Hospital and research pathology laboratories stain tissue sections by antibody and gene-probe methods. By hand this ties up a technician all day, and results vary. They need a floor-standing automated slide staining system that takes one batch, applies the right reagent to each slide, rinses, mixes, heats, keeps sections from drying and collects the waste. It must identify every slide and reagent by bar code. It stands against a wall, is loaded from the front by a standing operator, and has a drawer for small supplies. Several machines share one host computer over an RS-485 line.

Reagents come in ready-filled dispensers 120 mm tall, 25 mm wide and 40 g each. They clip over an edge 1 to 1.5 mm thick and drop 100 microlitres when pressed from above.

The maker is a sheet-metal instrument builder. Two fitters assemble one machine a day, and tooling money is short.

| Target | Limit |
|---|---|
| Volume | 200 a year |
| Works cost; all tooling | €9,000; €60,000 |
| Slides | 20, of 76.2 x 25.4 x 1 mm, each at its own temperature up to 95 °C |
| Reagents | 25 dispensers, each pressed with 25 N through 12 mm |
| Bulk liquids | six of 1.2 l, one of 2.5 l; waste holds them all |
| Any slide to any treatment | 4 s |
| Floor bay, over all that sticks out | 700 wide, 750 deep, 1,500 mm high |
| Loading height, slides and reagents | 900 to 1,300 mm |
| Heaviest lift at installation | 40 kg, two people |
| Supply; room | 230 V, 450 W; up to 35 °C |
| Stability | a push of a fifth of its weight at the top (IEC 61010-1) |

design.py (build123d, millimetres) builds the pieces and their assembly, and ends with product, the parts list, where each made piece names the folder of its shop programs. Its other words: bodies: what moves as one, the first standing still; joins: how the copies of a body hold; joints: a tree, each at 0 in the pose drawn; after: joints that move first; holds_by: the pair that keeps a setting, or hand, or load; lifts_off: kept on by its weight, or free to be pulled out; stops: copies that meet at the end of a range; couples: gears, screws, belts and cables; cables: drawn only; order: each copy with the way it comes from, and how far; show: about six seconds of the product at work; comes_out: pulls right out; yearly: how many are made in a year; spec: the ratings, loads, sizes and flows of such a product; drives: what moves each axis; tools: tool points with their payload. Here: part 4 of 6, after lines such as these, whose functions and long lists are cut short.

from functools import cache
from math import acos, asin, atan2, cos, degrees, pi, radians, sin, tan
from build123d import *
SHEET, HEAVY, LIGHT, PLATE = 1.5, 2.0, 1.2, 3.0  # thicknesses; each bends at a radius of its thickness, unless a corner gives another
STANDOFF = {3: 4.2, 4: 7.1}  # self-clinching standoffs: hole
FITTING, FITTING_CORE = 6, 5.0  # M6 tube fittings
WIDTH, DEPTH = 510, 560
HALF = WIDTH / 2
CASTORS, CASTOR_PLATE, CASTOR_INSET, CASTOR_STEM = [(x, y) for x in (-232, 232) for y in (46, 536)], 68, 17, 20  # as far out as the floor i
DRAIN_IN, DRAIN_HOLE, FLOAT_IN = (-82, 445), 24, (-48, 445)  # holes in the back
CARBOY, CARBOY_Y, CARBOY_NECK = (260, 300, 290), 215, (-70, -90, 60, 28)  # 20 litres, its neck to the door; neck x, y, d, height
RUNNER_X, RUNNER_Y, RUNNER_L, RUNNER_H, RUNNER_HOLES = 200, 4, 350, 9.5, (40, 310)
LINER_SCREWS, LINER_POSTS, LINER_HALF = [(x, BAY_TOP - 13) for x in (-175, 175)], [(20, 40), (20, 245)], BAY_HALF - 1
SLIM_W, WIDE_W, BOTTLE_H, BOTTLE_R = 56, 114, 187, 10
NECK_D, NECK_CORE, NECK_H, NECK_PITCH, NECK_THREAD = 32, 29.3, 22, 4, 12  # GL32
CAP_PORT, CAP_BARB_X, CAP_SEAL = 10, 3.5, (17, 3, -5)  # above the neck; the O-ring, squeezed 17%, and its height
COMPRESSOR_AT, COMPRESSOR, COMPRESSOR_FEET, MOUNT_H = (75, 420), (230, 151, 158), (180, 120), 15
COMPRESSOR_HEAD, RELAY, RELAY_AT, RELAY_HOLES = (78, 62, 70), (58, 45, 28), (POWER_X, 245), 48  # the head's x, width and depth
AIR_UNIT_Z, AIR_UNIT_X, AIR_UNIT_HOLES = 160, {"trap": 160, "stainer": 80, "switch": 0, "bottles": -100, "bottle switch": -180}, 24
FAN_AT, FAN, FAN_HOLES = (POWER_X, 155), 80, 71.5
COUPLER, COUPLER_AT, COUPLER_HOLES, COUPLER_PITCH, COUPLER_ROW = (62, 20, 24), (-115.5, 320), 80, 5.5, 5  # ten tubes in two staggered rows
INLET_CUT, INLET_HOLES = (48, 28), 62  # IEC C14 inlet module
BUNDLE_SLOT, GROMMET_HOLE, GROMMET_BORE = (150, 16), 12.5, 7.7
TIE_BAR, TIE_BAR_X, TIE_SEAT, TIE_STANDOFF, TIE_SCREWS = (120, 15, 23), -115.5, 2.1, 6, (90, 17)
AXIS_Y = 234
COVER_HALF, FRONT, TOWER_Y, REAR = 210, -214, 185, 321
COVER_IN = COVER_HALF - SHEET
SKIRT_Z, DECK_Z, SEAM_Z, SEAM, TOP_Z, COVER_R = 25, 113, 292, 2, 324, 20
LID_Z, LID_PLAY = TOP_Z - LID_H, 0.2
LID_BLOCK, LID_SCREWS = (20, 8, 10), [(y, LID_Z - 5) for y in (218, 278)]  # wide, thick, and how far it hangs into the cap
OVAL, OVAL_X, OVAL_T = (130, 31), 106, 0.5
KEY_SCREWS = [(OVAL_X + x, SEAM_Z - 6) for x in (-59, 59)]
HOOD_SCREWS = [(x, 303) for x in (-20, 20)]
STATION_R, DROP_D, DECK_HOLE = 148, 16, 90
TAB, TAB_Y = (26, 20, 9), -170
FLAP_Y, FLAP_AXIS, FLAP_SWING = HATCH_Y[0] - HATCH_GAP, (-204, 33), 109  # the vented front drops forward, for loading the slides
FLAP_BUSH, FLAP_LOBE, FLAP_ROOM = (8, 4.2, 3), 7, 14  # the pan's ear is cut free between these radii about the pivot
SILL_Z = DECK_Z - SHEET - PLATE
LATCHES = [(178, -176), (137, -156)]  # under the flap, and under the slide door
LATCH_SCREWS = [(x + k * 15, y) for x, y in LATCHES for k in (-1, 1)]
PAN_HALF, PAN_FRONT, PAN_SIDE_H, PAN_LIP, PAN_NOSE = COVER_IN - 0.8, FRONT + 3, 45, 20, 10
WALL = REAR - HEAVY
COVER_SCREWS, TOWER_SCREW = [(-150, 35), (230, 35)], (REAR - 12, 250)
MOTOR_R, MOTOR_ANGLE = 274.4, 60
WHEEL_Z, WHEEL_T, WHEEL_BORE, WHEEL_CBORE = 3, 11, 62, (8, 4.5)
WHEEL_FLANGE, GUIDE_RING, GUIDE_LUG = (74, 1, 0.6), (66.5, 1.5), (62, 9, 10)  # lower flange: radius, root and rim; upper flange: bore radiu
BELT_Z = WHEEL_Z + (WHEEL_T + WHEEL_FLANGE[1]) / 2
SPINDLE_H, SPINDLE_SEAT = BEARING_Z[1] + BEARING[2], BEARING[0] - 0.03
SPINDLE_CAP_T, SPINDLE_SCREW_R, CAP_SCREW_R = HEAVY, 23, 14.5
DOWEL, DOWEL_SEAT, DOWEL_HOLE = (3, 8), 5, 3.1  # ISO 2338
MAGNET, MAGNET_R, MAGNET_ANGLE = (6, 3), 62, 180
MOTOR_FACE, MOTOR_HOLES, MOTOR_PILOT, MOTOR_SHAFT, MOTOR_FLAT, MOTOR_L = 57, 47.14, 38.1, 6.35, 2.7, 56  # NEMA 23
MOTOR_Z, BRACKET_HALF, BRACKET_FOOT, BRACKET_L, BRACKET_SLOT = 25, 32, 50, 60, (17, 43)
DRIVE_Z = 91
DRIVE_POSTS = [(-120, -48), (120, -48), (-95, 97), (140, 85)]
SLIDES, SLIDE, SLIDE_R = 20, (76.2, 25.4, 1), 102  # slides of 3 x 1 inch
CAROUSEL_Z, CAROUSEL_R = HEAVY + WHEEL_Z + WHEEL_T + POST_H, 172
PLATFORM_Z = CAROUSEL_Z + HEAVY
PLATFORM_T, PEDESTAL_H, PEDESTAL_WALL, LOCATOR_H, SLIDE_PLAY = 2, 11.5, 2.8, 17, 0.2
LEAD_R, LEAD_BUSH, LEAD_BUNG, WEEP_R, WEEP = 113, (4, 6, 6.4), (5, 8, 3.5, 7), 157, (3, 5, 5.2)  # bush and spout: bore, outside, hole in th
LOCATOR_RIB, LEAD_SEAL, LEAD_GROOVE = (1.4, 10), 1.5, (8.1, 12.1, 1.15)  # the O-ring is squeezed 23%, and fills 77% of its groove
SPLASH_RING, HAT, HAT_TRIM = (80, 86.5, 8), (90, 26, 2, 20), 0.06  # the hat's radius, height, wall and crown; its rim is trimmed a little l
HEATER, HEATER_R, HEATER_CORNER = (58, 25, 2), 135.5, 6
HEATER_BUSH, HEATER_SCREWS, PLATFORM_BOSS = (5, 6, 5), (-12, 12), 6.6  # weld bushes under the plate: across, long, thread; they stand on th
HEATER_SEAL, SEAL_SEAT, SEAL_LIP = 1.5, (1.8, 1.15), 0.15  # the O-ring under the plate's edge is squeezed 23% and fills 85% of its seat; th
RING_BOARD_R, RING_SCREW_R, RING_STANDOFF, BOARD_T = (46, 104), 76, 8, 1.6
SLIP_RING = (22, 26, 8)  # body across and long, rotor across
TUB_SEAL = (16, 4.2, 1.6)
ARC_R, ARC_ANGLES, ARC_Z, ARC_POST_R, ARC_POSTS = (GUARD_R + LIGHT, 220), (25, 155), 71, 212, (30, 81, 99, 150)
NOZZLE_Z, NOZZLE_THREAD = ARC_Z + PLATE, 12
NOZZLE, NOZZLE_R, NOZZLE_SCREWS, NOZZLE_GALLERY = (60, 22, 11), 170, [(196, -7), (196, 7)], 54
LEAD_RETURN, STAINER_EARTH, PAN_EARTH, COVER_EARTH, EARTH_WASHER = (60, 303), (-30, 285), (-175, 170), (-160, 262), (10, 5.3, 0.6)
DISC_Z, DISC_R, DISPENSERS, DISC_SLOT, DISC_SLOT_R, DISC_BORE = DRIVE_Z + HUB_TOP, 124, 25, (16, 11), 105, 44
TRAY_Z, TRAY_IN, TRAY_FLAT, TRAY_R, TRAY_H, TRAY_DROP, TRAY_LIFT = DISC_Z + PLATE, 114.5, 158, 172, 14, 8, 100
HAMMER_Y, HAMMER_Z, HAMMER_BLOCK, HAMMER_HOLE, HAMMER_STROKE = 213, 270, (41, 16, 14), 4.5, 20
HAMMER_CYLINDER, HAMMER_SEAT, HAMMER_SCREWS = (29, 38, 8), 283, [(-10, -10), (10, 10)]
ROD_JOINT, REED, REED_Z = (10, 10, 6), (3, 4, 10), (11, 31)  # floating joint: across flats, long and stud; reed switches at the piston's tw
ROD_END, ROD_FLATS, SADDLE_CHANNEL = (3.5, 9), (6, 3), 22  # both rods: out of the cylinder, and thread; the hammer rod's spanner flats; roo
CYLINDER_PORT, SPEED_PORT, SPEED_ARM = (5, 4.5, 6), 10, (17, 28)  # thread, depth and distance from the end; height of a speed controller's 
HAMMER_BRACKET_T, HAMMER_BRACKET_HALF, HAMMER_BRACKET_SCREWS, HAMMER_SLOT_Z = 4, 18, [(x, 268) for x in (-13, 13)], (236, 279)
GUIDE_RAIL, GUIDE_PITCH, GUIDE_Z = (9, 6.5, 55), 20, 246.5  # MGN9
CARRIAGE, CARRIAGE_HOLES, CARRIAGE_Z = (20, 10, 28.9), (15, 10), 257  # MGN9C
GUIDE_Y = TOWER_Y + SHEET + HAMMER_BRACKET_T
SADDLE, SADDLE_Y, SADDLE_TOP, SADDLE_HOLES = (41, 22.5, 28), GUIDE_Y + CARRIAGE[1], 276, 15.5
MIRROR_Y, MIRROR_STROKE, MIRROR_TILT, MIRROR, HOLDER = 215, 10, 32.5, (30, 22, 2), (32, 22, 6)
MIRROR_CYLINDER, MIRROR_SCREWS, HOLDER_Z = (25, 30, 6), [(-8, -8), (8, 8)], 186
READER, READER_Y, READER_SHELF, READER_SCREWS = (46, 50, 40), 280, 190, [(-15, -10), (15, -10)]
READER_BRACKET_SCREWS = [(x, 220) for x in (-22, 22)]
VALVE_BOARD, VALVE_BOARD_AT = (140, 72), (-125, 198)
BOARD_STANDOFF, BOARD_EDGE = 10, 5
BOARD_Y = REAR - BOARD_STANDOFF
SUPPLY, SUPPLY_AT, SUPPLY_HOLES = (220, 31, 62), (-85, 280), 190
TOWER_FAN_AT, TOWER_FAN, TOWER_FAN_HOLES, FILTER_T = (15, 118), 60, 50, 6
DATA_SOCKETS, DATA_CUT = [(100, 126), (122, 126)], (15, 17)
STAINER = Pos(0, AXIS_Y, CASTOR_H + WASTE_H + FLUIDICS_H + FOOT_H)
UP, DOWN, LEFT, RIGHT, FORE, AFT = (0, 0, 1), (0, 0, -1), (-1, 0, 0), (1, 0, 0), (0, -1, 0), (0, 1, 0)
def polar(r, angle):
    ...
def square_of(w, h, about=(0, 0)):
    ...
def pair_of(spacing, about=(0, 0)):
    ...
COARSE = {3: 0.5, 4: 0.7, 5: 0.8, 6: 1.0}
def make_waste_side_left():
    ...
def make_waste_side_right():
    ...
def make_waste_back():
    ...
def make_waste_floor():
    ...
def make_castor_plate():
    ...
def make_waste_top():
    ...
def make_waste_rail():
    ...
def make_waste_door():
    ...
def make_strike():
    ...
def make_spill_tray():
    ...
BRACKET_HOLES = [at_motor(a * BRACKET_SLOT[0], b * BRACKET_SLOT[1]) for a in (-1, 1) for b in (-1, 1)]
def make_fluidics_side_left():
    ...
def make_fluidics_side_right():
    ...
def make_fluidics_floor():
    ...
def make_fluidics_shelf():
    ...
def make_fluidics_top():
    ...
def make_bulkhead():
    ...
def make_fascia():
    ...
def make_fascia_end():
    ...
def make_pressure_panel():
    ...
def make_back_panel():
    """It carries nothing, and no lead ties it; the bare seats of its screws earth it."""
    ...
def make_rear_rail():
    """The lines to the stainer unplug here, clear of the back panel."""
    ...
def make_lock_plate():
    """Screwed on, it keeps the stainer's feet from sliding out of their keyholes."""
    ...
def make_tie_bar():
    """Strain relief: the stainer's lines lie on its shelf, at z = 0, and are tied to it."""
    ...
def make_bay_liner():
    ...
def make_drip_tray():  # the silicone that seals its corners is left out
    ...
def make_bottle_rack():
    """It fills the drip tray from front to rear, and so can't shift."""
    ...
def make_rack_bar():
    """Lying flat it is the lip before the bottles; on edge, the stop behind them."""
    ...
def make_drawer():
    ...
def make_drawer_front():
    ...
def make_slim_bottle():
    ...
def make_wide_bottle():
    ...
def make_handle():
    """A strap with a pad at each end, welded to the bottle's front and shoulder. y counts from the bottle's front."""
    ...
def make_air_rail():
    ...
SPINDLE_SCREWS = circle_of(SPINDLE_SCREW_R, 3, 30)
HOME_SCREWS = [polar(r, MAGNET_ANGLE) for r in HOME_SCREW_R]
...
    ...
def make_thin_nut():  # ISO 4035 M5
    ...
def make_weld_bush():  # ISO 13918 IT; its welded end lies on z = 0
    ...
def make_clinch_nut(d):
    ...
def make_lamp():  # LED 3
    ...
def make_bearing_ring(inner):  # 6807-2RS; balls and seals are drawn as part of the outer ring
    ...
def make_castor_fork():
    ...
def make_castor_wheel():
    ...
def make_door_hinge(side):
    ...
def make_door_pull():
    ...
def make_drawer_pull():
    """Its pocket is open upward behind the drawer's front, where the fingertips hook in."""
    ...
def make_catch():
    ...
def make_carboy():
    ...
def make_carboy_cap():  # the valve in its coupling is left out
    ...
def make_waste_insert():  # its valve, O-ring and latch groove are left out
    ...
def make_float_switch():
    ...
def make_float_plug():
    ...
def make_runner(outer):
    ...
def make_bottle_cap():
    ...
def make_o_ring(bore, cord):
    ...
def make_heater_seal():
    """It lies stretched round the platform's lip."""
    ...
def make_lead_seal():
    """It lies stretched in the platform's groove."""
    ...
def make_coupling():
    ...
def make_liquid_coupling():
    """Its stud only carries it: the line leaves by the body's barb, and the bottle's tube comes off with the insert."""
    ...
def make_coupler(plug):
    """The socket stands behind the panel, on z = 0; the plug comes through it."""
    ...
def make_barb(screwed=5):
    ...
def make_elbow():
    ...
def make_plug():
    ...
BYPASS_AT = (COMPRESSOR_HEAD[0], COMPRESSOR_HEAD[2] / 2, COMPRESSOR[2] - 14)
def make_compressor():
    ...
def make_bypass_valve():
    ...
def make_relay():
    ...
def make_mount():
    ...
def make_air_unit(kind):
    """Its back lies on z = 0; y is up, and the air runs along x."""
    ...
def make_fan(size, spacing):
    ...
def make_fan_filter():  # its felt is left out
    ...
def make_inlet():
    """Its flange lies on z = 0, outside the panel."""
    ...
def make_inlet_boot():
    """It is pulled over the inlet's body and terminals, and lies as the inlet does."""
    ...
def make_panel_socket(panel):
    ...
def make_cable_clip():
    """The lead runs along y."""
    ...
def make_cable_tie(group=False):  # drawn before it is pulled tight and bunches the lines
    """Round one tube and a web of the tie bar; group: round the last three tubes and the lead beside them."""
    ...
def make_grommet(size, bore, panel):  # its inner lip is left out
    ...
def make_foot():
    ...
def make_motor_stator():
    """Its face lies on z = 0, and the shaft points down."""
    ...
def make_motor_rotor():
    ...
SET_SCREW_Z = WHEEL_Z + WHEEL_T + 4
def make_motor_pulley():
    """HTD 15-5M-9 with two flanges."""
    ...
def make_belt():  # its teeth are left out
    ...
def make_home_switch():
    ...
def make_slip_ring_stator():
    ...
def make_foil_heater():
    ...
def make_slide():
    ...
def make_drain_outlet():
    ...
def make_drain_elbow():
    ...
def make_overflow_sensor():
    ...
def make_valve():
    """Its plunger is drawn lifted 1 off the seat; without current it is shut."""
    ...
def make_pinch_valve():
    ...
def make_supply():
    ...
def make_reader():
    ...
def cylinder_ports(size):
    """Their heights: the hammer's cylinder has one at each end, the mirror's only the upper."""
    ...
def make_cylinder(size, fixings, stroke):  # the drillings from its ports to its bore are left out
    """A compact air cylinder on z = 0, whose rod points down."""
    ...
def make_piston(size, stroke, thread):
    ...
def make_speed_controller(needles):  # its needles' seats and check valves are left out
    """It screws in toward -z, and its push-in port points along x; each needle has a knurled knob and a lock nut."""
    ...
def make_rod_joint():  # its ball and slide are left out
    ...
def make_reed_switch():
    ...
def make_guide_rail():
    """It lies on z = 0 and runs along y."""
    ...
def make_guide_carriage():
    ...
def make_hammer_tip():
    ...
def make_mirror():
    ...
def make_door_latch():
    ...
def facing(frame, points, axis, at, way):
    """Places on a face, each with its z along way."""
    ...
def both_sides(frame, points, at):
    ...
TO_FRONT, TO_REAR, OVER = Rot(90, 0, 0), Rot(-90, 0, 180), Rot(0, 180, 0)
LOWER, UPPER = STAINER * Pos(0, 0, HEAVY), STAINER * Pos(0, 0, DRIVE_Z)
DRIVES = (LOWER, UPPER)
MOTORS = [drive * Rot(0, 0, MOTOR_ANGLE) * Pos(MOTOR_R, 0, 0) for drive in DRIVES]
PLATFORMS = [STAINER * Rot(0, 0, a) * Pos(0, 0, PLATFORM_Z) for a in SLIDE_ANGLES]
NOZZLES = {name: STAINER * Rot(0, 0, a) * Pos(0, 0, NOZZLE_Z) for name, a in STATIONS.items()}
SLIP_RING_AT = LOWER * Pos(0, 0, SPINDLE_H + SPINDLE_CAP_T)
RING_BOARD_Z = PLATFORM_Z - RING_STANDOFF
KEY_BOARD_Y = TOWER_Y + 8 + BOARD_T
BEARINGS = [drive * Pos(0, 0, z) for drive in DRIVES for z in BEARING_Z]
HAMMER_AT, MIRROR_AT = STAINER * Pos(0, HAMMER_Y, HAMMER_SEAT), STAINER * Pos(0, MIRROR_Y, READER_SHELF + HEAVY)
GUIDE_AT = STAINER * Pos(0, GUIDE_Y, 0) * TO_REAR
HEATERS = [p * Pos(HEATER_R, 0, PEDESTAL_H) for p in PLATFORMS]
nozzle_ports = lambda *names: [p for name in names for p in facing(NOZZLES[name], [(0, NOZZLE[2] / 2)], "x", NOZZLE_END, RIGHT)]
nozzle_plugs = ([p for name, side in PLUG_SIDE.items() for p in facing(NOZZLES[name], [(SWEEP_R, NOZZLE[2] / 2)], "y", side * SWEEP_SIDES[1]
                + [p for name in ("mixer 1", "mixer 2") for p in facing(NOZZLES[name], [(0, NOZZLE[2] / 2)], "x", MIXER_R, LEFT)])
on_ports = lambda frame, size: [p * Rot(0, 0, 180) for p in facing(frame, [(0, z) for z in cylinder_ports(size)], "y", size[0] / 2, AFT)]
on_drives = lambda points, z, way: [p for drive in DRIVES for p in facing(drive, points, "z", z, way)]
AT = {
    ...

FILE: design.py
    "Valve board": facing(STAINER, [VALVE_BOARD_AT], "y", BOARD_Y, FORE),
    "Power module": facing(STAINER, [SUPPLY_AT], "y", WALL, FORE),
    "Power module screw": facing(STAINER, pair_of(SUPPLY_HOLES, SUPPLY_AT), "y", REAR, AFT),
    "Data socket": facing(STAINER, DATA_SOCKETS, "y", REAR, AFT),
    "Reader bracket": [STAINER],
    "Reader bracket screw": facing(STAINER, READER_BRACKET_SCREWS, "y", WALL - HEAVY, FORE),
    "Bar code reader": facing(STAINER, [(0, READER_Y)], "z", READER_SHELF, DOWN),
    "Reader screw": facing(STAINER * Pos(0, READER_Y, 0), READER_SCREWS, "z", READER_SHELF + HEAVY, UP),
    "Mirror cylinder": [MIRROR_AT], "Mirror piston": [MIRROR_AT], "Mirror speed controller": on_ports(MIRROR_AT, MIRROR_CYLINDER),
    "Mirror cylinder screw": facing(MIRROR_AT, MIRROR_SCREWS, "z", -HEAVY, DOWN),
    "Mirror holder": [STAINER * Pos(0, MIRROR_Y, HOLDER_Z)], "Mirror rod nut": [STAINER * Pos(0, MIRROR_Y, HOLDER_Z)],
    "Mirror": [STAINER * Pos(0, MIRROR_Y, HOLDER_Z + (HOLDER_SECTION[2][1] + HOLDER_SECTION[3][1]) / 2) * Rot(MIRROR_TILT, 0, 0)],
    # the two drives
    "Spindle": list(DRIVES), "Hub": list(DRIVES), "Motor bracket": MOTORS, "Motor pulley": MOTORS,
    "Spindle screw": facing(LOWER, SPINDLE_SCREWS, "z", -HEAVY, DOWN) + facing(UPPER, SPINDLE_SCREWS, "z", -PLATE, DOWN),
    "Bearing inner ring": BEARINGS, "Bearing outer ring": BEARINGS,
    "Spindle cap": on_drives([(0, 0)], SPINDLE_H, UP),
    "Spindle cap screw": facing(SLIP_RING_AT, CAP_SCREWS, "z", 2.5, UP) + facing(UPPER, CAP_SCREWS, "z", SPINDLE_H + SPINDLE_CAP_T, UP),
    "Belt wheel": on_drives([(0, 0)], WHEEL_Z, UP),
    "Wheel flange": on_drives([(0, 0)], HUB_SEAT, UP), "Flange screw, thread lock": on_drives(GUIDE_RING_SCREWS, HUB_SEAT + GUIDE_RING[1], UP),
    "Wheel screw": on_drives(WHEEL_SCREWS, WHEEL_Z + WHEEL_CBORE[1], DOWN),
    "Wheel dowel": on_drives([WHEEL_DOWEL], HUB_SEAT + DOWEL_SEAT, DOWN),
    "Home magnet": on_drives([polar(MAGNET_R, MAGNET_ANGLE)], WHEEL_Z, UP),
    "Home switch": [drive * Rot(0, 0, MAGNET_ANGLE) for drive in DRIVES],
    "Home switch screw": on_drives(HOME_SCREWS, 2.4, UP),
    "Bracket screw, thread lock": on_drives(BRACKET_HOLES, HEAVY, UP),
    "Motor stator": [m * Pos(0, 0, MOTOR_Z) for m in MOTORS], "Motor rotor": [m * Pos(0, 0, MOTOR_Z) for m in MOTORS],
    "Motor screw": [p for m in MOTORS for p in facing(m, square_of(MOTOR_HOLES, MOTOR_HOLES), "z", MOTOR_Z + 5, UP)],
    "Motor clinch nut": [p for m in MOTORS for p in facing(m, square_of(MOTOR_HOLES, MOTOR_HOLES), "z", MOTOR_Z - HEAVY, DOWN)],
    "Pulley set screw, thread lock": [p for m in MOTORS for p in facing(m, [(0, SET_SCREW_Z)], "x", -MOTOR_FLAT - 6, LEFT)],
    "Belt": [drive * Rot(0, 0, MOTOR_ANGLE) * Pos(0, 0, BELT_Z) for drive in DRIVES],
    # slide carousel and nozzles
    "Slip ring stator": [SLIP_RING_AT], "Slip ring rotor": [SLIP_RING_AT],
    "Carousel post": facing(LOWER, POSTS, "z", HUB_SEAT, UP),
    "Post screw": facing(LOWER, POSTS, "z", WHEEL_Z + WHEEL_CBORE[1], DOWN),
    "Carousel disc": [STAINER * Pos(0, 0, CAROUSEL_Z)],
    "Carousel screw, thread lock": facing(STAINER, POSTS, "z", PLATFORM_Z, UP),
    "Platform": PLATFORMS, "Splash ring": [STAINER * Pos(0, 0, PLATFORM_Z)], "Carousel hat": [STAINER * Pos(0, 0, PLATFORM_Z + HAT[1] + HAT_TRIM) * OVER],
    "Lead seal": [p * Pos(LEAD_R, 0, LEAD_GROOVE[2] / 2) for p in PLATFORMS],
    "Lead bung": [p * Pos(LEAD_R, 0, LEAD_BUNG[3]) for p in PLATFORMS],
    "Platform screw, thread lock": [p for m in PLATFORMS for p in facing(m, [(r, 0) for r in PLATFORM_SCREW_R], "z", -HEAVY, DOWN)],
    "Heater plate": HEATERS, "Foil heater": HEATERS, "Heater seal": [p * Pos(0, 0, -SEAL_SEAT[1] / 2) for p in HEATERS],
    "Heater bush": [p for heater in HEATERS for p in facing(heater, [(x, 0) for x in HEATER_SCREWS], "z", 0, DOWN)],
    "Glass slide": [p * Pos(SLIDE_R, 0, PEDESTAL_H + HEATER[2]) for p in PLATFORMS],
    "Heater board": [STAINER * Pos(0, 0, RING_BOARD_Z) * OVER],
    "Heater board standoff": facing(STAINER, RING_SCREWS, "z", PLATFORM_Z, DOWN),
    "Heater board screw": facing(STAINER, RING_SCREWS, "z", RING_BOARD_Z - BOARD_T, DOWN),
    "Arc post": facing(STAINER, ARC_POSTS_AT, "z", HEAVY, UP),
    "Arc post screw": facing(STAINER, ARC_POSTS_AT, "z", 0, DOWN) + facing(STAINER, ARC_POSTS_AT, "z", NOZZLE_Z, UP),
    "Nozzle arc": [STAINER * Pos(0, 0, ARC_Z)], "Splash guard": [STAINER],
    "Rinse block": [NOZZLES["rinse"]], "Knife block": [NOZZLES["knife"]], "Jet block": [NOZZLES["adjust"], NOZZLES["oil"]], "Mixer block": [NOZZLES["mixer 1"], NOZZLES["mixer 2"]],
    "Gallery plug": nozzle_plugs,
    "Nozzle fitting": nozzle_ports("rinse", "adjust", "oil"), "Knife restrictor": nozzle_ports("knife"), "Mixer restrictor": nozzle_ports("mixer 1", "mixer 2"),
    "Nozzle screw": facing(STAINER, ARC_SCREWS, "z", NOZZLE_Z + NOZZLE[2], UP),
    # cover
    "Deck": [STAINER], "Tower": [STAINER], "Cap skirt": [STAINER], "Hammer bracket": [STAINER],
    "Cheek": [STAINER * Pos(x, 0, 0) for x in (-COVER_HALF, COVER_IN)],
    "Cover ledge": [STAINER * Pos(x, 0, 0) for x in (-COVER_IN, COVER_IN - PLATE)],
    "Front flap": [STAINER], "Flap end": [STAINER * Pos(x, 0, 0) for x in (-COVER_HALF, COVER_IN)],
    "Flap bush": both_sides(STAINER, [FLAP_AXIS], PAN_HALF), "Flap screw, thread lock": both_sides(STAINER, [FLAP_AXIS], PAN_HALF + FLAP_BUSH[2]),
    "Cap top": [STAINER * Pos(0, 0, TOP_Z) * OVER],
    "Lid block": [STAINER * Pos(side * (COVER_IN - LID_PLAY), y, LID_Z) * Rot(0, 0, 90 + 90 * side) * TO_FRONT for side in (-1, 1) for y, _ in LID_SCREWS],
    "Lid insert": both_sides(STAINER, LID_SCREWS, COVER_IN - LID_PLAY), "Lid screw": both_sides(STAINER, LID_SCREWS, COVER_HALF),
    "Seam strip": [STAINER * Pos(0, 0, SEAM_Z), STAINER * Pos(0, 0, SEAM_Z) * OVER],
    "Cover screw": both_sides(STAINER, COVER_SCREWS + [TOWER_SCREW], COVER_HALF),
    "Name panel": facing(STAINER, [(-OVAL_X, SEAM_Z)], "y", TOWER_Y, FORE),
    "Status panel": facing(STAINER, [(OVAL_X, SEAM_Z)], "y", TOWER_Y, FORE),
    "Key board": facing(STAINER, [(OVAL_X, SEAM_Z)], "y", KEY_BOARD_Y, FORE),
    "Key board standoff": facing(STAINER, KEY_SCREWS, "y", TOWER_Y, AFT),
    "Key board screw": facing(STAINER, KEY_SCREWS, "y", KEY_BOARD_Y, AFT),
    "Hood": [STAINER * Pos(0, TOWER_Y, 0)],
    "Hood screw": facing(STAINER, HOOD_SCREWS, "y", TOWER_Y + SHEET, AFT),
    "Deck ring": [STAINER * Pos(0, 0, DECK_Z)], "Door inlay": [STAINER * Pos(0, 0, DECK_Z)],
    "Slide door": [STAINER * Pos(0, 0, DECK_Z - SHEET)],
    "Door tab": [STAINER * Pos(0, TAB_Y, DECK_Z)],
    "Door sill": [STAINER * Pos(0, 0, SILL_Z)], "Door ledge": [STAINER * Pos(0, 0, SILL_Z)],
    "Door latch": facing(STAINER, LATCHES, "z", SILL_Z, UP),
    "Latch screw": facing(STAINER, LATCH_SCREWS, "z", SILL_Z - 3, DOWN),
    # reagent carousel and hammer
    "Drive plate": [UPPER * Pos(0, 0, -PLATE)],
    "Drive standoff": facing(STAINER, DRIVE_POSTS, "z", DECK_Z, DOWN),
    "Drive plate screw": facing(UPPER, DRIVE_POSTS, "z", -PLATE, DOWN),
    "Reagent disc": [STAINER * Pos(0, 0, DISC_Z)],
    "Disc screw, thread lock": facing(STAINER, DISC_SCREWS, "z", TRAY_Z, UP),
    "Disc dowel": facing(STAINER, DISC_DOWELS, "z", DISC_Z - DOWEL_SEAT, UP), "Disc stud": facing(STAINER, DISC_STUDS_AT, "z", TRAY_Z, UP),
    "Tray pin": facing(STAINER, PINS, "z", TRAY_Z, UP), "Tray magnet": facing(STAINER, TRAY_MAGNETS_AT, "z", DISC_Z, UP),
    "Knob": [STAINER * Pos(0, 0, TRAY_Z)], "Reagent tray": [STAINER * Pos(0, 0, TRAY_Z)],
    "Hammer cylinder": [HAMMER_AT], "Hammer piston": [HAMMER_AT], "Hammer speed controller": on_ports(HAMMER_AT, HAMMER_CYLINDER),
    "Hammer reed switch": [HAMMER_AT * Pos(HAMMER_CYLINDER[0] / 2, 0, z) for z in REED_Z],
    "Rod joint": [STAINER * Pos(0, HAMMER_Y, SADDLE_TOP)], "Hammer rod nut": [STAINER * Pos(0, HAMMER_Y, SADDLE_TOP)],
    "Hammer cylinder screw": facing(HAMMER_AT, HAMMER_SCREWS, "z", -HAMMER_BRACKET_T, DOWN),
    "Hammer bracket screw": facing(STAINER, HAMMER_BRACKET_SCREWS, "y", TOWER_Y, FORE),
    "Guide rail": [GUIDE_AT * Pos(0, GUIDE_Z, 0)], "Guide carriage": [GUIDE_AT * Pos(0, CARRIAGE_Z, 0)],
    "Guide rail screw": facing(STAINER, GUIDE_SCREWS, "y", GUIDE_Y + 3, AFT),
    "Hammer saddle": [STAINER], "Saddle screw": facing(STAINER, CARRIAGE_SCREWS, "y", SADDLE_Y + SADDLE[1], AFT),
    "Hammer block": facing(STAINER, [(0, STATION_R)], "z", HAMMER_Z, UP),
    "Hammer arm": [STAINER * Pos(x, 0, HAMMER_Z) for x in (-HAMMER_BLOCK[0] / 2 - HEAVY, HAMMER_BLOCK[0] / 2)],
    "Hammer screw, thread lock": [p for y in ARM_HOLES for p in both_sides(STAINER, [(y, HAMMER_Z)], HAMMER_BLOCK[0] / 2 + HEAVY)],
    "Hammer tip": [STAINER * Pos(0, STATION_R, HAMMER_Z - HAMMER_BLOCK[2] / 2)],
}


def placed(name, piece):
    return [place * piece for place in AT[name]]


if __name__ == "__main__":
    assembly = Compound(children=[
        *placed("Waste floor", make_waste_floor()),  # Waste floor
        *placed("Castor plate", make_castor_plate()),  # Castor plate
        *placed("Waste side left", make_waste_side_left()),  # Waste side left
        *placed("Waste side right", make_waste_side_right()),  # Waste side right
        *placed("Waste back", make_waste_back()),  # Waste back
        *placed("Waste top", make_waste_top()),  # Waste top
        *placed("Waste rail", make_waste_rail()),  # Waste rail
        *placed("Waste door", make_waste_door()),  # Waste door
        *placed("Door pull", make_door_pull()),  # Door pull
        *placed("Strike", make_strike()),  # Strike
        *placed("Strike screw, thread lock", make_button_screw(3, 5)),  # Strike screw, thread lock
        *placed("Door catch", make_catch()),  # Door catch
        *placed("Catch screw", make_button_screw(3, 6)),  # Catch screw
        *placed("Hinge frame leaf", make_door_hinge(1)),  # Hinge frame leaf
        *placed("Hinge door leaf", make_door_hinge(-1)),  # Hinge door leaf
        *placed("Hinge clinch nut", make_clinch_nut(4)),  # Hinge clinch nut
        *placed("Hinge screw", make_button_screw(4, 10)),  # Hinge screw
        *placed("Castor fork", make_castor_fork()),  # Castor fork
        *placed("Castor wheel", make_castor_wheel()),  # Castor wheel
        *placed("Castor nut", make_nut(10, 3)),  # Castor nut
        *placed("Stack clinch nut", make_clinch_nut(5)),  # Stack clinch nut
        *placed("Spill tray", make_spill_tray()),  # Spill tray
        *placed("Waste container", make_carboy()),  # Waste container
        *placed("Container cap", make_carboy_cap()),  # Container cap
        *placed("Waste insert", make_waste_insert()),  # Waste insert
        *placed("Float switch", make_float_switch()),  # Float switch
        *placed("Float switch nut", make_nut(8)),  # Float switch nut
        *placed("Float plug", make_float_plug()),  # Float plug
        *placed("Fluidics floor", make_fluidics_floor()),  # Fluidics floor
        *placed("Fluidics side left", make_fluidics_side_left()),  # Fluidics side left
        *placed("Fluidics side right", make_fluidics_side_right()),  # Fluidics side right
        *placed("Fluidics shelf", make_fluidics_shelf()),  # Fluidics shelf
        *placed("Fluidics top", make_fluidics_top()),  # Fluidics top
        *placed("Bulkhead", make_bulkhead()),  # Bulkhead
        *placed("Fascia", make_fascia()),  # Fascia
        *placed("Fascia end", make_fascia_end()),  # Fascia end
        *placed("Back panel", make_back_panel()),  # Back panel
        *placed("Rear rail", make_rear_rail()),  # Rear rail
        *placed("Pressure panel", make_pressure_panel()),  # Pressure panel
        *placed("Pressure lamp", make_lamp()),  # Pressure lamp
        *placed("Stack screw", make_button_screw(5, 8)),  # Stack screw
        *placed("Back clinch nut", make_clinch_nut(4)),  # Back clinch nut
        *placed("Back screw", make_button_screw(4, 6)),  # Back screw
        *placed("Drawer", make_drawer()),  # Drawer
        *placed("Drawer front", make_drawer_front()),  # Drawer front
        *placed("Drawer pull", make_drawer_pull()),  # Drawer pull
        *placed("Runner outer", make_runner(True)),  # Runner outer
        *placed("Runner inner", make_runner(False)),  # Runner inner
        *placed("Runner screw, thread lock", make_button_screw(3, 4)),  # Runner screw, thread lock
        *placed("Drawer screw, thread lock", make_button_screw(3, 6)),  # Drawer screw, thread lock
        *placed("Bay liner", make_bay_liner()),  # Bay liner
        *placed("Liner screw", make_button_screw(3, 6)),  # Liner screw
        *placed("Liner clinch nut", make_clinch_nut(3)),  # Liner clinch nut
        *placed("Liner standoff", make_ring(STANDOFF[4], 4, 0, HALF - LINER_HALF)),  # Liner standoff
        *placed("Liner side screw", make_button_screw(4, 8)),  # Liner side screw
        *placed("Air rail", make_air_rail()),  # Air rail
        *placed("Rail screw", make_button_screw(3, 6)),  # Rail screw
        *placed("Rail fitting", make_elbow()),  # Rail fitting
        *placed("Air coupling", make_coupling()),  # Air coupling
        *placed("Liquid coupling", make_liquid_coupling()),  # Liquid coupling
        *placed("Drip tray", make_drip_tray()),  # Drip tray
        *placed("Drip tray foot", make_ring(10, 0, -3, 0)),  # Drip tray foot
        *placed("Bottle rack", make_bottle_rack()),  # Bottle rack
        *placed("Rack bar", make_rack_bar()),  # Rack bar
        *placed("Slim bottle", make_slim_bottle()),  # Slim bottle
        *placed("Wide bottle", make_wide_bottle()),  # Wide bottle
        *placed("Handle", make_handle()),  # Handle
        *placed("Bottle cap", make_bottle_cap()),  # Bottle cap
        *placed("Cap seal", make_o_ring(*CAP_SEAL[:2])),  # Cap seal
        *placed("Clinch stud", make_ring(5, 0, 0, 10)),  # Clinch stud
        *placed("Weld stud", make_ring(5, 0, 0, 8.5)),  # Weld stud
        *placed("Earth washer", make_ring(*EARTH_WASHER[:2], 0, EARTH_WASHER[2])),  # Earth washer
        *placed("Earth nut", make_nut(5)),  # Earth nut
        *placed("Compressor mount", make_mount()),  # Compressor mount
        *placed("Compressor", make_compressor()),  # Compressor
        *placed("Compressor screw", make_button_screw(5, 8)),  # Compressor screw
        *placed("Bypass valve", make_bypass_valve()),  # Bypass valve
        *placed("Compressor relay", make_relay()),  # Compressor relay
        *placed("Relay screw", make_button_screw(4, 8)),  # Relay screw

        *placed("Water trap", make_air_unit("trap")),  # Water trap
        *placed("Regulator", make_air_unit("regulator")),  # Regulator
        *placed("Bottle regulator", make_air_unit("regulator")),  # Bottle regulator
        *placed("Pressure switch", make_air_unit("switch")),  # Pressure switch
        *placed("Bottle pressure switch", make_air_unit("switch")),  # Bottle pressure switch
        *placed("Air unit screw", make_button_screw(4, 8)),  # Air unit screw
        *placed("Fan", make_fan(FAN, FAN_HOLES)),  # Fan
        *placed("Fan screw", make_button_screw(4, 8)),  # Fan screw
        *placed("Mains inlet", make_inlet()),  # Mains inlet
        *placed("Inlet screw", make_button_screw(3, 6)),  # Inlet screw
        *placed("Inlet boot", make_inlet_boot()),  # Inlet boot
        *placed("Tube coupler socket", make_coupler(False)),  # Tube coupler socket
        *placed("Tube coupler plug", make_coupler(True)),  # Tube coupler plug
        *placed("Coupler screw", make_button_screw(4, 8)),  # Coupler screw
        *placed("Signal socket", make_panel_socket(SHEET)),  # Signal socket
        *placed("Anchor clinch nut", make_clinch_nut(6)),  # Anchor clinch nut
        *placed("Lock clinch nut", make_clinch_nut(4)),  # Lock clinch nut
        *placed("Lock standoff", make_ring(STANDOFF[4], 4, 0, DEPTH - AXIS_Y - WALL)),  # Lock standoff
        *placed("Lock plate", make_lock_plate()),  # Lock plate
        *placed("Lock screw", make_flanged_screw(4, 8)),  # Lock screw
        *placed("Bundle grommet", make_grommet(BUNDLE_SLOT, 11.5, HEAVY)),  # Bundle grommet
        *placed("Tie bar", make_tie_bar()),  # Tie bar
        *placed("Tie bar standoff", make_ring(STANDOFF[4], 4, 0, TIE_STANDOFF)),  # Tie bar standoff
        *placed("Tie bar screw", make_button_screw(4, 6)),  # Tie bar screw
        *placed("Tube tie", make_cable_tie()),  # Tube tie
        *placed("Group tie", make_cable_tie(group=True)),  # Group tie
        *placed("Grommet", make_grommet((GROMMET_HOLE, GROMMET_HOLE), GROMMET_BORE, HEAVY)),  # Grommet
        *placed("Hose grommet", make_grommet((DRAIN_HOLE, DRAIN_HOLE), 17, SHEET)),  # Hose grommet
        *placed("Base pan", make_base_pan()),  # Base pan
        *placed("Foot clinch nut", make_clinch_nut(6)),  # Foot clinch nut
        *placed("Foot", make_foot()),  # Foot
        *placed("Tub", make_tub()),  # Tub
        *placed("Tub post", make_tub_post()),  # Tub post
        *placed("Tub post screw", make_button_screw(4, 8)),  # Tub post screw
        *placed("Tub seal", make_ring(*TUB_SEAL[:2], 0, TUB_SEAL[2])),  # Tub seal
        *placed("Tub screw", make_button_screw(4, 8)),  # Tub screw
        *placed("Drain outlet", make_drain_outlet()),  # Drain outlet
        *placed("Drain elbow", make_drain_elbow()),  # Drain elbow
        *placed("Overflow sensor", make_overflow_sensor()),  # Overflow sensor
        *placed("Tower fan", make_fan(TOWER_FAN, TOWER_FAN_HOLES)),  # Tower fan
        *placed("Fan filter", make_fan_filter()),  # Fan filter
        *placed("Tower fan screw", make_button_screw(4, 14)),  # Tower fan screw
        *placed("Pinch valve", make_pinch_valve()),  # Pinch valve
        *placed("Pinch valve screw", make_button_screw(3, 6)),  # Pinch valve screw
        *placed("Pan clinch nut M3", make_clinch_nut(3)),  # Pan clinch nut M3
        *placed("Pan clinch nut M4", make_clinch_nut(4)),  # Pan clinch nut M4
        *placed("Cable clip", make_cable_clip()),  # Cable clip
        *placed("Manifold", make_manifold()),  # Manifold
        *placed("Manifold clinch nut", make_clinch_nut(4)),  # Manifold clinch nut
        *placed("Manifold spring washer", make_ring(9, 4.3, 0, 0.5)),  # Manifold spring washer
        *placed("Manifold screw", make_cap_screw(4, 35)),  # Manifold screw
        *placed("Solenoid valve", make_valve()),  # Solenoid valve
        *placed("Air valve", make_valve()),  # Air valve
        *placed("Hammer lift valve", make_valve()),  # Hammer lift valve
        *placed("Manifold fitting", make_barb()),  # Manifold fitting
        *placed("Manifold elbow", make_elbow()),  # Manifold elbow
        *placed("Manifold plug", make_plug()),  # Manifold plug
        *placed("Board standoff", make_ring(STANDOFF[3], 3, 0, BOARD_STANDOFF)),  # Board standoff
        *placed("Board screw", make_button_screw(3, 6)),  # Board screw
        *placed("Processor board", make_processor_board()),  # Processor board
        *placed("Valve board", make_valve_board()),  # Valve board
        *placed("Power module", make_supply()),  # Power module
        *placed("Power module screw", make_button_screw(4, 6)),  # Power module screw
        *placed("Data socket", make_panel_socket(HEAVY)),  # Data socket
        *placed("Reader bracket", make_reader_bracket()),  # Reader bracket
        *placed("Reader bracket screw", make_button_screw(4, 6)),  # Reader bracket screw
        *placed("Bar code reader", make_reader()),  # Bar code reader
        *placed("Reader screw", make_button_screw(3, 6)),  # Reader screw
        *placed("Mirror cylinder", make_cylinder(MIRROR_CYLINDER, MIRROR_SCREWS, MIRROR_STROKE)),  # Mirror cylinder
        *placed("Mirror piston", make_piston(MIRROR_CYLINDER, MIRROR_STROKE, 3)),  # Mirror piston
        *placed("Mirror speed controller", make_speed_controller(2)),  # Mirror speed controller
        *placed("Mirror rod nut", make_nut(3)),  # Mirror rod nut
        *placed("Mirror cylinder screw", make_button_screw(3, 6)),  # Mirror cylinder screw
        *placed("Mirror holder", make_mirror_holder()),  # Mirror holder
        *placed("Mirror", make_mirror()),  # Mirror
        *placed("Spindle", make_spindle()),  # Spindle
        *placed("Spindle screw", make_button_screw(4, 10)),  # Spindle screw
        *placed("Hub", make_hub()),  # Hub
        *placed("Bearing inner ring", make_bearing_ring(True)),  # Bearing inner ring
        *placed("Bearing outer ring", make_bearing_ring(False)),  # Bearing outer ring
        *placed("Spindle cap", make_spindle_cap()),  # Spindle cap
        *placed("Spindle cap screw", make_button_screw(3, 8)),  # Spindle cap screw
        *placed("Belt wheel", make_wheel()),  # Belt wheel
        *placed("Wheel flange", make_wheel_flange()),  # Wheel flange
        *placed("Flange screw, thread lock", make_button_screw(3, 6)),  # Flange screw, thread lock
        *placed("Wheel screw", make_cap_screw(4, 12)),  # Wheel screw
        *placed("Wheel dowel", make_dowel()),  # Wheel dowel
        *placed("Home magnet", make_ring(MAGNET[0], 0, 0, MAGNET[1])),  # Home magnet
        *placed("Home switch", make_home_switch()),  # Home switch
        *placed("Home switch screw", make_button_screw(3, 6)),  # Home switch screw
        *placed("Motor bracket", make_motor_bracket()),  # Motor bracket
        *placed("Bracket screw, thread lock", make_button_screw(4, 8)),  # Bracket screw, thread lock
        *placed("Motor stator", make_motor_stator()),  # Motor stator
        *placed("Motor rotor", make_motor_rotor()),  # Motor rotor
        *placed("Motor screw", make_cap_screw(4, 10)),  # Motor screw
        *placed("Motor clinch nut", make_clinch_nut(4)),  # Motor clinch nut
        *placed("Motor pulley", make_motor_pulley()),  # Motor pulley
        *placed("Pulley set screw, thread lock", make_set_screw()),  # Pulley set screw, thread lock
        *placed("Belt", make_belt()),  # Belt
        *placed("Slip ring stator", make_slip_ring_stator()),  # Slip ring stator
        *placed("Slip ring rotor", make_ring(SLIP_RING[2], 0, 4 - SLIP_RING[1], 13)),  # Slip ring rotor
        *placed("Carousel post", make_carousel_post()),  # Carousel post
        *placed("Post screw", make_cap_screw(4, 12)),  # Post screw
        *placed("Carousel disc", make_carousel_disc()),  # Carousel disc
        *placed("Carousel screw, thread lock", make_flanged_screw(4, 8)),  # Carousel screw, thread lock
        *placed("Platform", make_platform()),  # Platform
        *placed("Platform screw, thread lock", make_button_screw(3, 12)),  # Platform screw, thread lock
        *placed("Lead seal", make_lead_seal()),  # Lead seal
        *placed("Lead bung", make_ring(LEAD_BUNG[0] + 0.4, 3, -LEAD_BUNG[2], 0)),  # Lead bung
        *placed("Splash ring", make_splash_ring()),  # Splash ring
        *placed("Carousel hat", make_carousel_hat()),  # Carousel hat
        *placed("Heater plate", make_heater_plate()),  # Heater plate
        *placed("Heater bush", make_weld_bush()),  # Heater bush
        *placed("Heater seal", make_heater_seal()),  # Heater seal
        *placed("Foil heater", make_foil_heater()),  # Foil heater
        *placed("Glass slide", make_slide()),  # Glass slide
        *placed("Heater board", make_heater_board()),  # Heater board
        *placed("Heater board standoff", make_ring(STANDOFF[3], 3, 0, RING_STANDOFF)),  # Heater board standoff
        *placed("Heater board screw", make_button_screw(3, 6)),  # Heater board screw
        *placed("Arc post", make_arc_post()),  # Arc post
        *placed("Arc post screw", make_button_screw(4, 8)),  # Arc post screw
        *placed("Nozzle arc", make_nozzle_arc()),  # Nozzle arc
        *placed("Splash guard", make_splash_guard()),  # Splash guard
        *placed("Rinse block", make_rinse_block()),  # Rinse block
        *placed("Knife block", make_knife_block()),  # Knife block
        *placed("Jet block", make_jet_block()),  # Jet block
        *placed("Mixer block", make_mixer_block()),  # Mixer block
        *placed("Gallery plug", make_plug()),  # Gallery plug
        *placed("Nozzle fitting", make_barb(NOZZLE_THREAD)),  # Nozzle fitting
        *placed("Knife restrictor", make_barb(NOZZLE_THREAD)),  # Knife restrictor
        *placed("Mixer restrictor", make_barb(NOZZLE_THREAD)),  # Mixer restrictor
        *placed("Nozzle screw", make_button_screw(3, 14)),  # Nozzle screw
        *placed("Deck", make_deck()),  # Deck
        *placed("Cheek", make_cheek()),  # Cheek
        *placed("Cover ledge", make_cover_ledge()),  # Cover ledge
        *placed("Front flap", make_front_flap()),  # Front flap
        *placed("Flap end", make_flap_end()),  # Flap end
        *placed("Flap bush", make_ring(*FLAP_BUSH[:2], 0, FLAP_BUSH[2])),  # Flap bush
        *placed("Flap screw, thread lock", make_button_screw(4, 8)),  # Flap screw, thread lock
        *placed("Tower", make_tower()),  # Tower
        *placed("Cap skirt", make_cap_skirt()),  # Cap skirt
        *placed("Cap top", make_cap_top()),  # Cap top
        *placed("Lid block", make_lid_block()),  # Lid block
        *placed("Lid insert", make_ring(INSERT[0], 3, -INSERT[1], 0)),  # Lid insert
        *placed("Lid screw", make_button_screw(3, 6)),  # Lid screw
        *placed("Seam strip", make_seam_strip()),  # Seam strip
        *placed("Cover screw", make_button_screw(4, 6)),  # Cover screw
        *placed("Name panel", make_name_panel()),  # Name panel
        *placed("Status panel", make_status_panel()),  # Status panel
        *placed("Key board", make_key_board()),  # Key board
        *placed("Key board standoff", make_ring(STANDOFF[3], 3, 0, 8)),  # Key board standoff
        *placed("Key board screw", make_button_screw(3, 6)),  # Key board screw
        *placed("Hood", make_hood()),  # Hood
        *placed("Hood screw", make_tapping_screw()),  # Hood screw
        *placed("Deck ring", make_deck_ring()),  # Deck ring
        *placed("Slide door", make_slide_door()),  # Slide door
        *placed("Door inlay", make_door_inlay()),  # Door inlay
        *placed("Door tab", make_door_tab()),  # Door tab
        *placed("Door sill", make_door_sill()),  # Door sill
        *placed("Door ledge", make_door_ledge()),  # Door ledge
        *placed("Door latch", make_door_latch()),  # Door latch
        *placed("Latch screw", make_button_screw(3, 5)),  # Latch screw
        *placed("Drive plate", make_drive_plate()),  # Drive plate
        *placed("Drive standoff", make_ring(STANDOFF[4], 4, 0, DECK_Z - DRIVE_Z)),  # Drive standoff
        *placed("Drive plate screw", make_button_screw(4, 8)),  # Drive plate screw
        *placed("Reagent disc", make_reagent_disc()),  # Reagent disc
        *placed("Disc screw, thread lock", make_button_screw(4, 8)),  # Disc screw, thread lock
        *placed("Disc dowel", make_dowel()),  # Disc dowel
        *placed("Disc stud", make_disc_stud()),  # Disc stud
        *placed("Tray pin", make_tray_pin()),  # Tray pin
        *placed("Tray magnet", make_ring(MAGNET[0], 0, 0, MAGNET[1])),  # Tray magnet
        *placed("Knob", make_knob()),  # Knob
        *placed("Reagent tray", make_tray()),  # Reagent tray
        *placed("Hammer bracket", make_hammer_bracket()),  # Hammer bracket
        *placed("Hammer bracket screw", make_button_screw(3, 6)),  # Hammer bracket screw
        *placed("Guide rail", make_guide_rail()),  # Guide rail
        *placed("Guide carriage", make_guide_carriage()),  # Guide carriage
        *placed("Guide rail screw", make_cap_screw(3, 6)),  # Guide rail screw
        *placed("Hammer saddle", make_hammer_saddle()),  # Hammer saddle
        *placed("Saddle screw", make_cap_screw(3, 25)),  # Saddle screw
        *placed("Hammer cylinder", make_cylinder(HAMMER_CYLINDER, HAMMER_SCREWS, HAMMER_STROKE)),  # Hammer cylinder
        *placed("Hammer piston", make_piston(HAMMER_CYLINDER, HAMMER_STROKE, 5)),  # Hammer piston
        *placed("Hammer speed controller", make_speed_controller(1)),  # Hammer speed controller
        *placed("Hammer rod nut", make_thin_nut()),  # Hammer rod nut
        *placed("Hammer reed switch", make_reed_switch()),  # Hammer reed switch
        *placed("Rod joint", make_rod_joint()),  # Rod joint
        *placed("Hammer cylinder screw", make_button_screw(3, 8)),  # Hammer cylinder screw
        *placed("Hammer block", make_hammer_block()),  # Hammer block
        *placed("Hammer arm", make_hammer_arm()),  # Hammer arm
        *placed("Hammer screw, thread lock", make_button_screw(3, 6)),  # Hammer screw, thread lock
        *placed("Hammer tip", make_hammer_tip()),  # Hammer tip
    ])

# ---------------------------------------------------------------- pieces
STEEL, STAINLESS, ALUMINIUM, ACETAL = "steel DC01", "stainless steel 304", "aluminium 6061-T6", "acetal (POM)"
WHITE, BLACK, NATURAL = "#deddd8 paint", "#16171b plastic", "#dcdfde plastic"
A2 = {"finish": "stainless steel", "material": STAINLESS}
STEPPER = "stepper motor NEMA 23, 1.8 deg, 0.55 N m, 1.5 A"
HAMMER_ACTUATOR = "compact air cylinder, bore 16, stroke 20, double acting, 1.7 bar, with two reed switches"
GUIDE, CASTOR = "miniature linear guide MGN9C, rail 55 mm, stainless", "swivel castor 40 mm with total brake, long pedal and M10 stem, 60 kg"
FLANGED_SCREW = "flanged button head screw ISO 7380-2 M4x8, A2"
MIRROR_ACTUATOR = "compact air cylinder, bore 12, stroke 10, spring return, non-rotating rod, 1.7 bar"
SLIP_RING_UNIT = "capsule slip ring 22 mm, 2 x 10 A and 2 x 2 A"
TUBE_COUPLER = "ten-way tube coupler for 4 mm tube, keyed and latching, self-closing both sides, PP and FKM"


def made(folder, material, finish):
    return {"folder": folder, "material": material, "finish": finish}


def bought(name, finish, grams, threads=None, **more):
    return {"bought": name, "finish": finish, "grams": grams, **({"threads": threads} if threads else {}), **more}


def thread(outside, d, start, end, pitch=None):
    return {"male": outside, "d": d, "pitch": pitch or {**COARSE, 8: 1.25, 10: 1.5}[d], "from": list(start), "to": list(end)}


def male(d, start, end, pitch=None, at=(0, 0)):
    return [thread(True, d, (*at, start), (*at, end), pitch)]


def female(d, points, end, pitch=None, start=0):
    return [thread(False, d, (*p, start), (*p, end), pitch) for p in points]


def port_threads(size):
    return [thread(False, CYLINDER_PORT[0], (0, size[0] / 2, z), (0, size[0] / 2 - CYLINDER_PORT[1], z)) for z in cylinder_ports(size)]


NECK = male(NECK_D, BOTTLE_H + NECK_H - NECK_THREAD, BOTTLE_H + NECK_H, NECK_PITCH)
AIR_UNIT_THREADS = female(4, pair_of(AIR_UNIT_HOLES), 8)

PIECES = {
    "Waste floor": made("waste_floor", STEEL, WHITE),
    "Castor plate": made("castor_plate", STEEL, WHITE),
    "Waste side left": made("waste_side_left", STEEL, WHITE),
    "Waste side right": made("waste_side_right", STEEL, WHITE),
    "Waste back": made("waste_back", STEEL, WHITE),
    "Waste top": made("waste_top", STEEL, WHITE),
    "Waste rail": made("waste_rail", STEEL, WHITE),
    "Waste door": made("waste_door", STEEL, WHITE),
    "Door pull": bought("snap-in flush pull 140 x 35, ABS", BLACK, 25),
    "Strike": made("strike", STEEL, "zinc steel"),
    "Strike screw, thread lock": {"bought": "ISO7380 M3x5", "finish": "blackened steel"},
    "Door catch": bought("magnet catch 46 mm, 30 N", BLACK, 25, female(3, pair_of(32), 6)),
    "Catch screw": {"bought": "ISO7380 M3x6", **A2},
    "Hinge frame leaf": bought("surface hinge 66 mm, zinc die cast", "black paint", 35),
    "Hinge door leaf": bought("surface hinge 66 mm, zinc die cast", "black paint", 30),
    "Hinge clinch nut": {"bought": "CLINCH M4"},
    "Hinge screw": {"bought": "ISO7380 M4x10", "finish": "blackened steel"},
    "Castor fork": bought(CASTOR, "zinc steel", 135, male(10, 0, CASTOR_STEM)),
    "Castor wheel": bought(CASTOR, "dark grey plastic", 30),
    "Castor nut": {"bought": "ISO7040 M10"},
    "Stack clinch nut": {"bought": "CLINCH M5"},
    "Spill tray": made("spill_tray", "HDPE", NATURAL),
    "Waste container": bought("jerrycan 20 l, HDPE, neck S60x6", NATURAL, 1000, male(60, CARBOY[2] + CARBOY_NECK[3] - 16, CARBOY[2] + CARBOY_NECK[3], 6, CARBOY_NECK[:2])),
    "Container cap": bought("vented waste cap S60x6 with free-turning ring and latching, self-closing quick coupling, PP and FKM", "blue plastic", 55, female(60, [(0, 0)], -16, 6)),
    "Waste insert": bought("self-closing elbow insert for a quick coupling, with 12 mm hose tail, PP and FKM", NATURAL, 15),
    "Float switch": bought("float level switch M8 with two-pole socket, PP, 24 V, open when full", NATURAL, 15, male(8, 0, 8)),
    "Float switch nut": {"bought": "ISO4032 M8", **A2},
    "Float plug": bought("push-on two-pole plug, keyed, IP67", BLACK, 4),
    "Fluidics floor": made("fluidics_floor", STEEL, WHITE),
    "Fluidics side left": made("fluidics_side_left", STEEL, WHITE),
    "Fluidics side right": made("fluidics_side_right", STEEL, WHITE),
    "Fluidics shelf": made("fluidics_shelf", STEEL, WHITE),
    "Fluidics top": made("fluidics_top", STEEL, WHITE),
    "Bulkhead": made("bulkhead", STEEL, WHITE),
    "Fascia": made("fascia", STEEL, WHITE),
    "Fascia end": made("fascia_end", STEEL, WHITE),
    "Back panel": made("back_panel", STEEL, WHITE),
    "Rear rail": made("rear_rail", STEEL, WHITE),
    "Pressure panel": made("pressure_panel", "PET", BLACK),
    "Pressure lamp": {"bought": "LED 3", "finish": "green plastic"},
    "Stack screw": {"bought": "ISO7380 M5x8", **A2},
    "Back clinch nut": {"bought": "CLINCH M4"},
    "Back screw": {"bought": "ISO7380 M4x6", **A2},
    "Drawer": made("drawer", STEEL, WHITE),
    "Drawer front": made("drawer_front", STEEL, WHITE),
    "Drawer pull": bought("snap-in flush pull 82 x 21 with narrow rim and open top, ABS", BLACK, 10),
    "Runner outer": bought("stainless ball bearing drawer slide 350 mm with end stops and detent", "stainless steel", 150, female(3, [(0, y) for y in RUNNER_HOLES], 3)),
    "Runner inner": bought("stainless ball bearing drawer slide 350 mm with end stops and detent", "stainless steel", 110, female(3, [(0, y) for y in RUNNER_HOLES], 3.1, start=RUNNER_H)),
    "Runner screw, thread lock": {"bought": "ISO7380 M3x4", **A2},
    "Drawer screw, thread lock": {"bought": "ISO7380 M3x6", **A2},
    "Bay liner": made("bay_liner", STAINLESS, "stainless steel"),
    "Liner screw": {"bought": "ISO7380 M3x6", **A2},
    "Liner clinch nut": {"bought": "CLINCH M3"},
    "Liner standoff": {"bought": "STANDOFF M4x16"},
    "Liner side screw": {"bought": "ISO7380 M4x8", **A2},
    "Air rail": made("air_rail", ALUMINIUM, "aluminium"),
    "Rail screw": {"bought": "ISO7380 M3x6", **A2},
    "Rail fitting": bought("swivel elbow M6 with gasket, for 4 mm tube, PVDF", NATURAL, 1, male(FITTING, 0, -5)),
    "Air coupling": bought("self-closing quick coupling M6 with gasket, and open elbow insert", "chrome", 10, male(6, 0, -5)),
    "Liquid coupling": bought("quick coupling with M6 mounting stud and elbow insert, self-closing both sides, PP and FKM", NATURAL, 4, male(6, 0, -5)),
    "Drip tray": made("drip_tray", STAINLESS, "stainless steel"),
    "Drip tray foot": {"bought": "FOOT 10x3"},
    "Bottle rack": made("bottle_rack", STAINLESS, "stainless steel"),
    "Rack bar": made("rack_bar", STAINLESS, "stainless steel"),
    "Slim bottle": {**made("slim_bottle", "HDPE", NATURAL), "threads": NECK},
    "Wide bottle": {**made("wide_bottle", "HDPE", NATURAL), "threads": NECK},
    "Handle": made("handle", "HDPE", "#f4f3ef plastic"),
    "Bottle cap": bought("two-port bottle cap GL32 with free-turning insert, dip tube and filter, PP", NATURAL, 18, female(NECK_D, [(0, 0)], -NECK_THREAD, NECK_PITCH)),
    "Cap seal": {"bought": "ORING 17x3", "finish": "black rubber", "material": "rubber FKM"},
    "Clinch stud": {"bought": "STUD M5x10"},
    "Weld stud": bought("weld stud ISO 13918 M5, steel", "steel", 1.5, male(5, 0, 8.5)),
    "Earth washer": bought("serrated lock washer DIN 6798 A 5.3", "zinc steel", 0.2),
    "Earth nut": {"bought": "ISO4032 M5"},
    "Compressor mount": bought("anti-vibration mount 20 x 20, M5 female both ends", "black rubber", 15, female(5, [(0, 0)], 9.5) + female(5, [(0, 0)], MOUNT_H - 1, start=MOUNT_H + 5)),
    "Compressor": bought("oil-free piston compressor 230 V 150 W, 25 l/min, with thermal cut-out", "grey paint", 4800, [thread(False, 10, BYPASS_AT, (BYPASS_AT[0], BYPASS_AT[1] - 10, BYPASS_AT[2]), 1)]),
    "Compressor screw": {"bought": "ISO7380 M5x8", **A2},
    "Bypass valve": bought("back-pressure bypass valve 2 bar, 30 l/min, M10x1, with unloading bleed and silencer", "brass", 30, male(10, 0, -7, 1)),
    "Compressor relay": bought("solid-state relay 230 V 10 A, input 3 to 32 V, with terminal cover", BLACK, 90, female(4, pair_of(RELAY_HOLES), 8)),
    "Relay screw": {"bought": "ISO7380 M4x8", **A2},
    "Water trap": bought("air filter with self-draining water trap and relief valve 3 bar", "aluminium", 220, AIR_UNIT_THREADS),
    "Regulator": bought("air pressure regulator 0.3 to 2 bar", "aluminium", 190, AIR_UNIT_THREADS),
    "Bottle regulator": bought("low pressure air regulator 0.05 to 0.25 bar with relief valve 0.3 bar", "aluminium", 190, AIR_UNIT_THREADS),
    "Pressure switch": bought("air pressure switch 1.4 bar, 24 V", BLACK, 80, AIR_UNIT_THREADS),
    "Bottle pressure switch": bought("air pressure switch 0.15 bar, 24 V", BLACK, 80, AIR_UNIT_THREADS),
    "Air unit screw": {"bought": "ISO7380 M4x8", **A2},
    "Fan": bought("fan 80 mm 230 V 12 W", BLACK, 260, female(4, square_of(FAN_HOLES, FAN_HOLES), 8)),
    "Fan screw": {"bought": "ISO7380 M4x8", **A2},
    "Mains inlet": bought("IEC C14 inlet 230 V with two-pole switch and two fuses 4 A", BLACK, 60, female(3, pair_of(INLET_HOLES), 5)),
    "Inlet screw": {"bought": "ISO7380 M3x6", **A2},
    "Inlet boot": bought("insulating boot for IEC C14 inlet module, soft PVC", "black rubber", 14, material="TPE"),
    "Tube coupler socket": bought(TUBE_COUPLER, NATURAL, 45, female(4, pair_of(COUPLER_HOLES), 8)),
    "Tube coupler plug": bought(TUBE_COUPLER, NATURAL, 35),
    "Coupler screw": {"bought": "ISO7380 M4x8", **A2},
    "Signal socket": bought("snap-in panel socket, 6 poles, keyed and latching", BLACK, 8),
    "Anchor clinch nut": {"bought": "CLINCH M6"},
    "Lock clinch nut": {"bought": "CLINCH M4"},
    "Lock standoff": {"bought": "STANDOFF M4x7"},
    "Lock plate": made("lock_plate", STAINLESS, "stainless steel"),
    "Lock screw": bought(FLANGED_SCREW, "stainless steel", 1.3, male(4, 0, -8), material=STAINLESS),
    "Bundle grommet": bought("oval rubber grommet 150 x 16", "black rubber", 6, material="rubber EPDM"),
    "Tie bar": made("tie_bar", STAINLESS, "stainless steel"),
    "Tie bar standoff": {"bought": "STANDOFF M4x6"},
    "Tie bar screw": {"bought": "ISO7380 M4x6", **A2},
    "Tube tie": bought("cable tie 2.5 x 100, PA, cut flush", BLACK, 0.1),
    "Group tie": bought("cable tie 2.5 x 100, PA, cut flush", BLACK, 0.2),
    "Grommet": bought("rubber grommet 12.5 x 7.7", "black rubber", 1, material="rubber EPDM"),
    "Hose grommet": bought("rubber grommet 24 x 17", "black rubber", 2, material="rubber EPDM"),
    "Base pan": made("base_pan", STEEL, WHITE),
    "Foot clinch nut": {"bought": "CLINCH M6"},
    "Foot": bought("foot 30 mm, M6, PA, with steel keyhole stud", "grey plastic", 25, male(6, 0, 12)),
    "Tub": made("tub", "ABS", BLACK),
    "Tub post": made("tub_post", "stainless steel 303", "stainless steel"),
    "Tub post screw": {"bought": "ISO7380 M4x8", **A2},
    "Tub seal": bought("bonded sealing washer 4.2 x 16, stainless steel and FKM", "stainless steel", 1.5),
    "Tub screw": {"bought": "ISO7380 M4x8", **A2},
    "Drain outlet": bought("tank outlet 16 mm, ABS", BLACK, 5, material="ABS"),
    "Drain elbow": bought("push-fit elbow 16 mm with O-ring and 12 mm hose tail", BLACK, 8),
    "Overflow sensor": bought("optical liquid level sensor 5 V", "clear", 6),
    "Tower fan": bought("fan 60 mm 24 V 3 W", BLACK, 60, female(4, square_of(TOWER_FAN_HOLES, TOWER_FAN_HOLES), 8)),
    "Fan filter": bought("finger guard with dust filter for a 60 mm fan", BLACK, 10),
    "Tower fan screw": {"bought": "ISO7380 M4x14", **A2},
    "Pinch valve": bought("solenoid pinch valve, normally shut, 24 V 4 W, stainless body", "stainless steel", 110),
    "Pinch valve screw": {"bought": "ISO7380 M3x6", **A2},
    "Pan clinch nut M3": {"bought": "CLINCH M3"},
    "Pan clinch nut M4": {"bought": "CLINCH M4"},
    "Cable clip": bought("self-adhesive cable clip 3.5 mm, PA", BLACK, 0.5),
    "Manifold": made("manifold", "stainless steel 316", "stainless steel"),
    "Manifold clinch nut": {"bought": "CLINCH M4"},
    "Manifold spring washer": {"bought": "DIN137 M4"},
    "Manifold screw": {"bought": "ISO4762 M4x35", **A2},
    "Solenoid valve": bought("2/2 cartridge solenoid valve M10x1 with O-ring, normally shut, 24 V 2 W, inert", "blackened steel", 35, male(10, 0, -8, 1)),
    "Air valve": bought("3/2 cartridge solenoid valve M10x1 with O-ring, venting through its core tube when off, 24 V 2 W", "blackened steel", 35, male(10, 0, -8, 1)),
    "Hammer lift valve": bought("3/2 cartridge solenoid valve M10x1 with O-ring, normally open, venting when on, 24 V 2 W", "blackened steel", 35, male(10, 0, -8, 1)),
    "Manifold fitting": bought("hose barb M6 with gasket, for 4 mm tube, PVDF", NATURAL, 1, male(FITTING, 0, -5)),
    "Manifold elbow": bought("swivel elbow M6 with gasket, for 4 mm tube, PVDF", NATURAL, 1, male(FITTING, 0, -5)),
    "Manifold plug": bought("blanking plug M6 with gasket, PVDF", NATURAL, 1, male(FITTING, 0, -5)),
    "Board standoff": {"bought": "STANDOFF M3x10"},
    "Board screw": {"bought": "ISO7380 M3x6", **A2},
    "Processor board": made("processor_board", "FR4", "green"),
    "Valve board": made("valve_board", "FR4", "green"),
    "Power module": bought("fanless power supply 230 V to 24 V 14.6 A 350 W", "aluminium", 680, female(4, pair_of(SUPPLY_HOLES), 6)),
    "Power module screw": {"bought": "ISO7380 M4x6", **A2},
    "Data socket": bought("snap-in RJ45 panel coupler", BLACK, 8),
    "Reader bracket": made("reader_bracket", STAINLESS, "stainless steel"),
    "Reader bracket screw": {"bought": "ISO7380 M4x6", **A2},
    "Bar code reader": bought("fixed bar code reader 5 V 1.5 W", BLACK, 110, female(3, [(x, -y) for x, y in READER_SCREWS], 6)),
    "Reader screw": {"bought": "ISO7380 M3x6", **A2},
    "Mirror cylinder": bought(MIRROR_ACTUATOR, "aluminium", 40, female(3, MIRROR_SCREWS, 6) + port_threads(MIRROR_CYLINDER)),
    "Mirror piston": bought(MIRROR_ACTUATOR, "chrome", 8, male(3, -ROD_END[0], -sum(ROD_END))),
    "Mirror speed controller": bought("dual speed controller M5, meter-in and meter-out, low-flow needles, push-in port for 4 mm tube", "grey plastic", 12, male(5, 0, -3.5)),
    "Mirror rod nut": {"bought": "ISO4032 M3", **A2},
    "Mirror cylinder screw": {"bought": "ISO7380 M3x6", **A2},
    "Mirror holder": made("mirror_holder", ALUMINIUM, "aluminium"),
    "Mirror": bought("front surface mirror 30 x 22 x 2", "chrome", 3, material="glass"),
    "Spindle": made("spindle", "stainless steel 303", "stainless steel"),
    "Spindle screw": {"bought": "ISO7380 M4x10", **A2},
    "Hub": made("hub", ALUMINIUM, "aluminium"),
    "Bearing inner ring": bought("ball bearing 6807-2RS, 35 x 47 x 7", "steel", 12),
    "Bearing outer ring": bought("ball bearing 6807-2RS, 35 x 47 x 7", "steel", 17),
    "Spindle cap": made("spindle_cap", STAINLESS, "stainless steel"),
    "Spindle cap screw": {"bought": "ISO7380 M3x8", **A2},
    "Belt wheel": made("wheel", ALUMINIUM, "aluminium"),
    "Wheel flange": made("wheel_flange", "aluminium 5052-H32", "aluminium"),
    "Flange screw, thread lock": {"bought": "ISO7380 M3x6", **A2},
    "Wheel screw": {"bought": "ISO4762 M4x12", **A2},
    "Wheel dowel": {"bought": "ISO2338 3x8", **A2},
    "Home magnet": {"bought": "MAGNET 6x3"},
    "Home switch": bought("flat Hall home switch 5 V", BLACK, 3),
    "Home switch screw": {"bought": "ISO7380 M3x6", **A2},
    "Motor bracket": made("motor_bracket", STEEL, "zinc steel"),
    "Bracket screw, thread lock": {"bought": "ISO7380 M4x8", **A2},
    "Motor stator": bought(STEPPER, "dark grey paint", 480),
    "Motor rotor": bought(STEPPER, "steel", 170),
    "Motor screw": {"bought": "ISO4762 M4x10", **A2},
    "Motor clinch nut": {"bought": "CLINCH M4"},
    "Motor pulley": bought("toothed pulley HTD 15-5M-9, bore 6.35", "aluminium", 16, [thread(False, 4, (-MOTOR_SHAFT / 2, 0, SET_SCREW_Z), (-9, 0, SET_SCREW_Z))]),
    "Pulley set screw, thread lock": {"bought": "ISO4026 M4x6"},
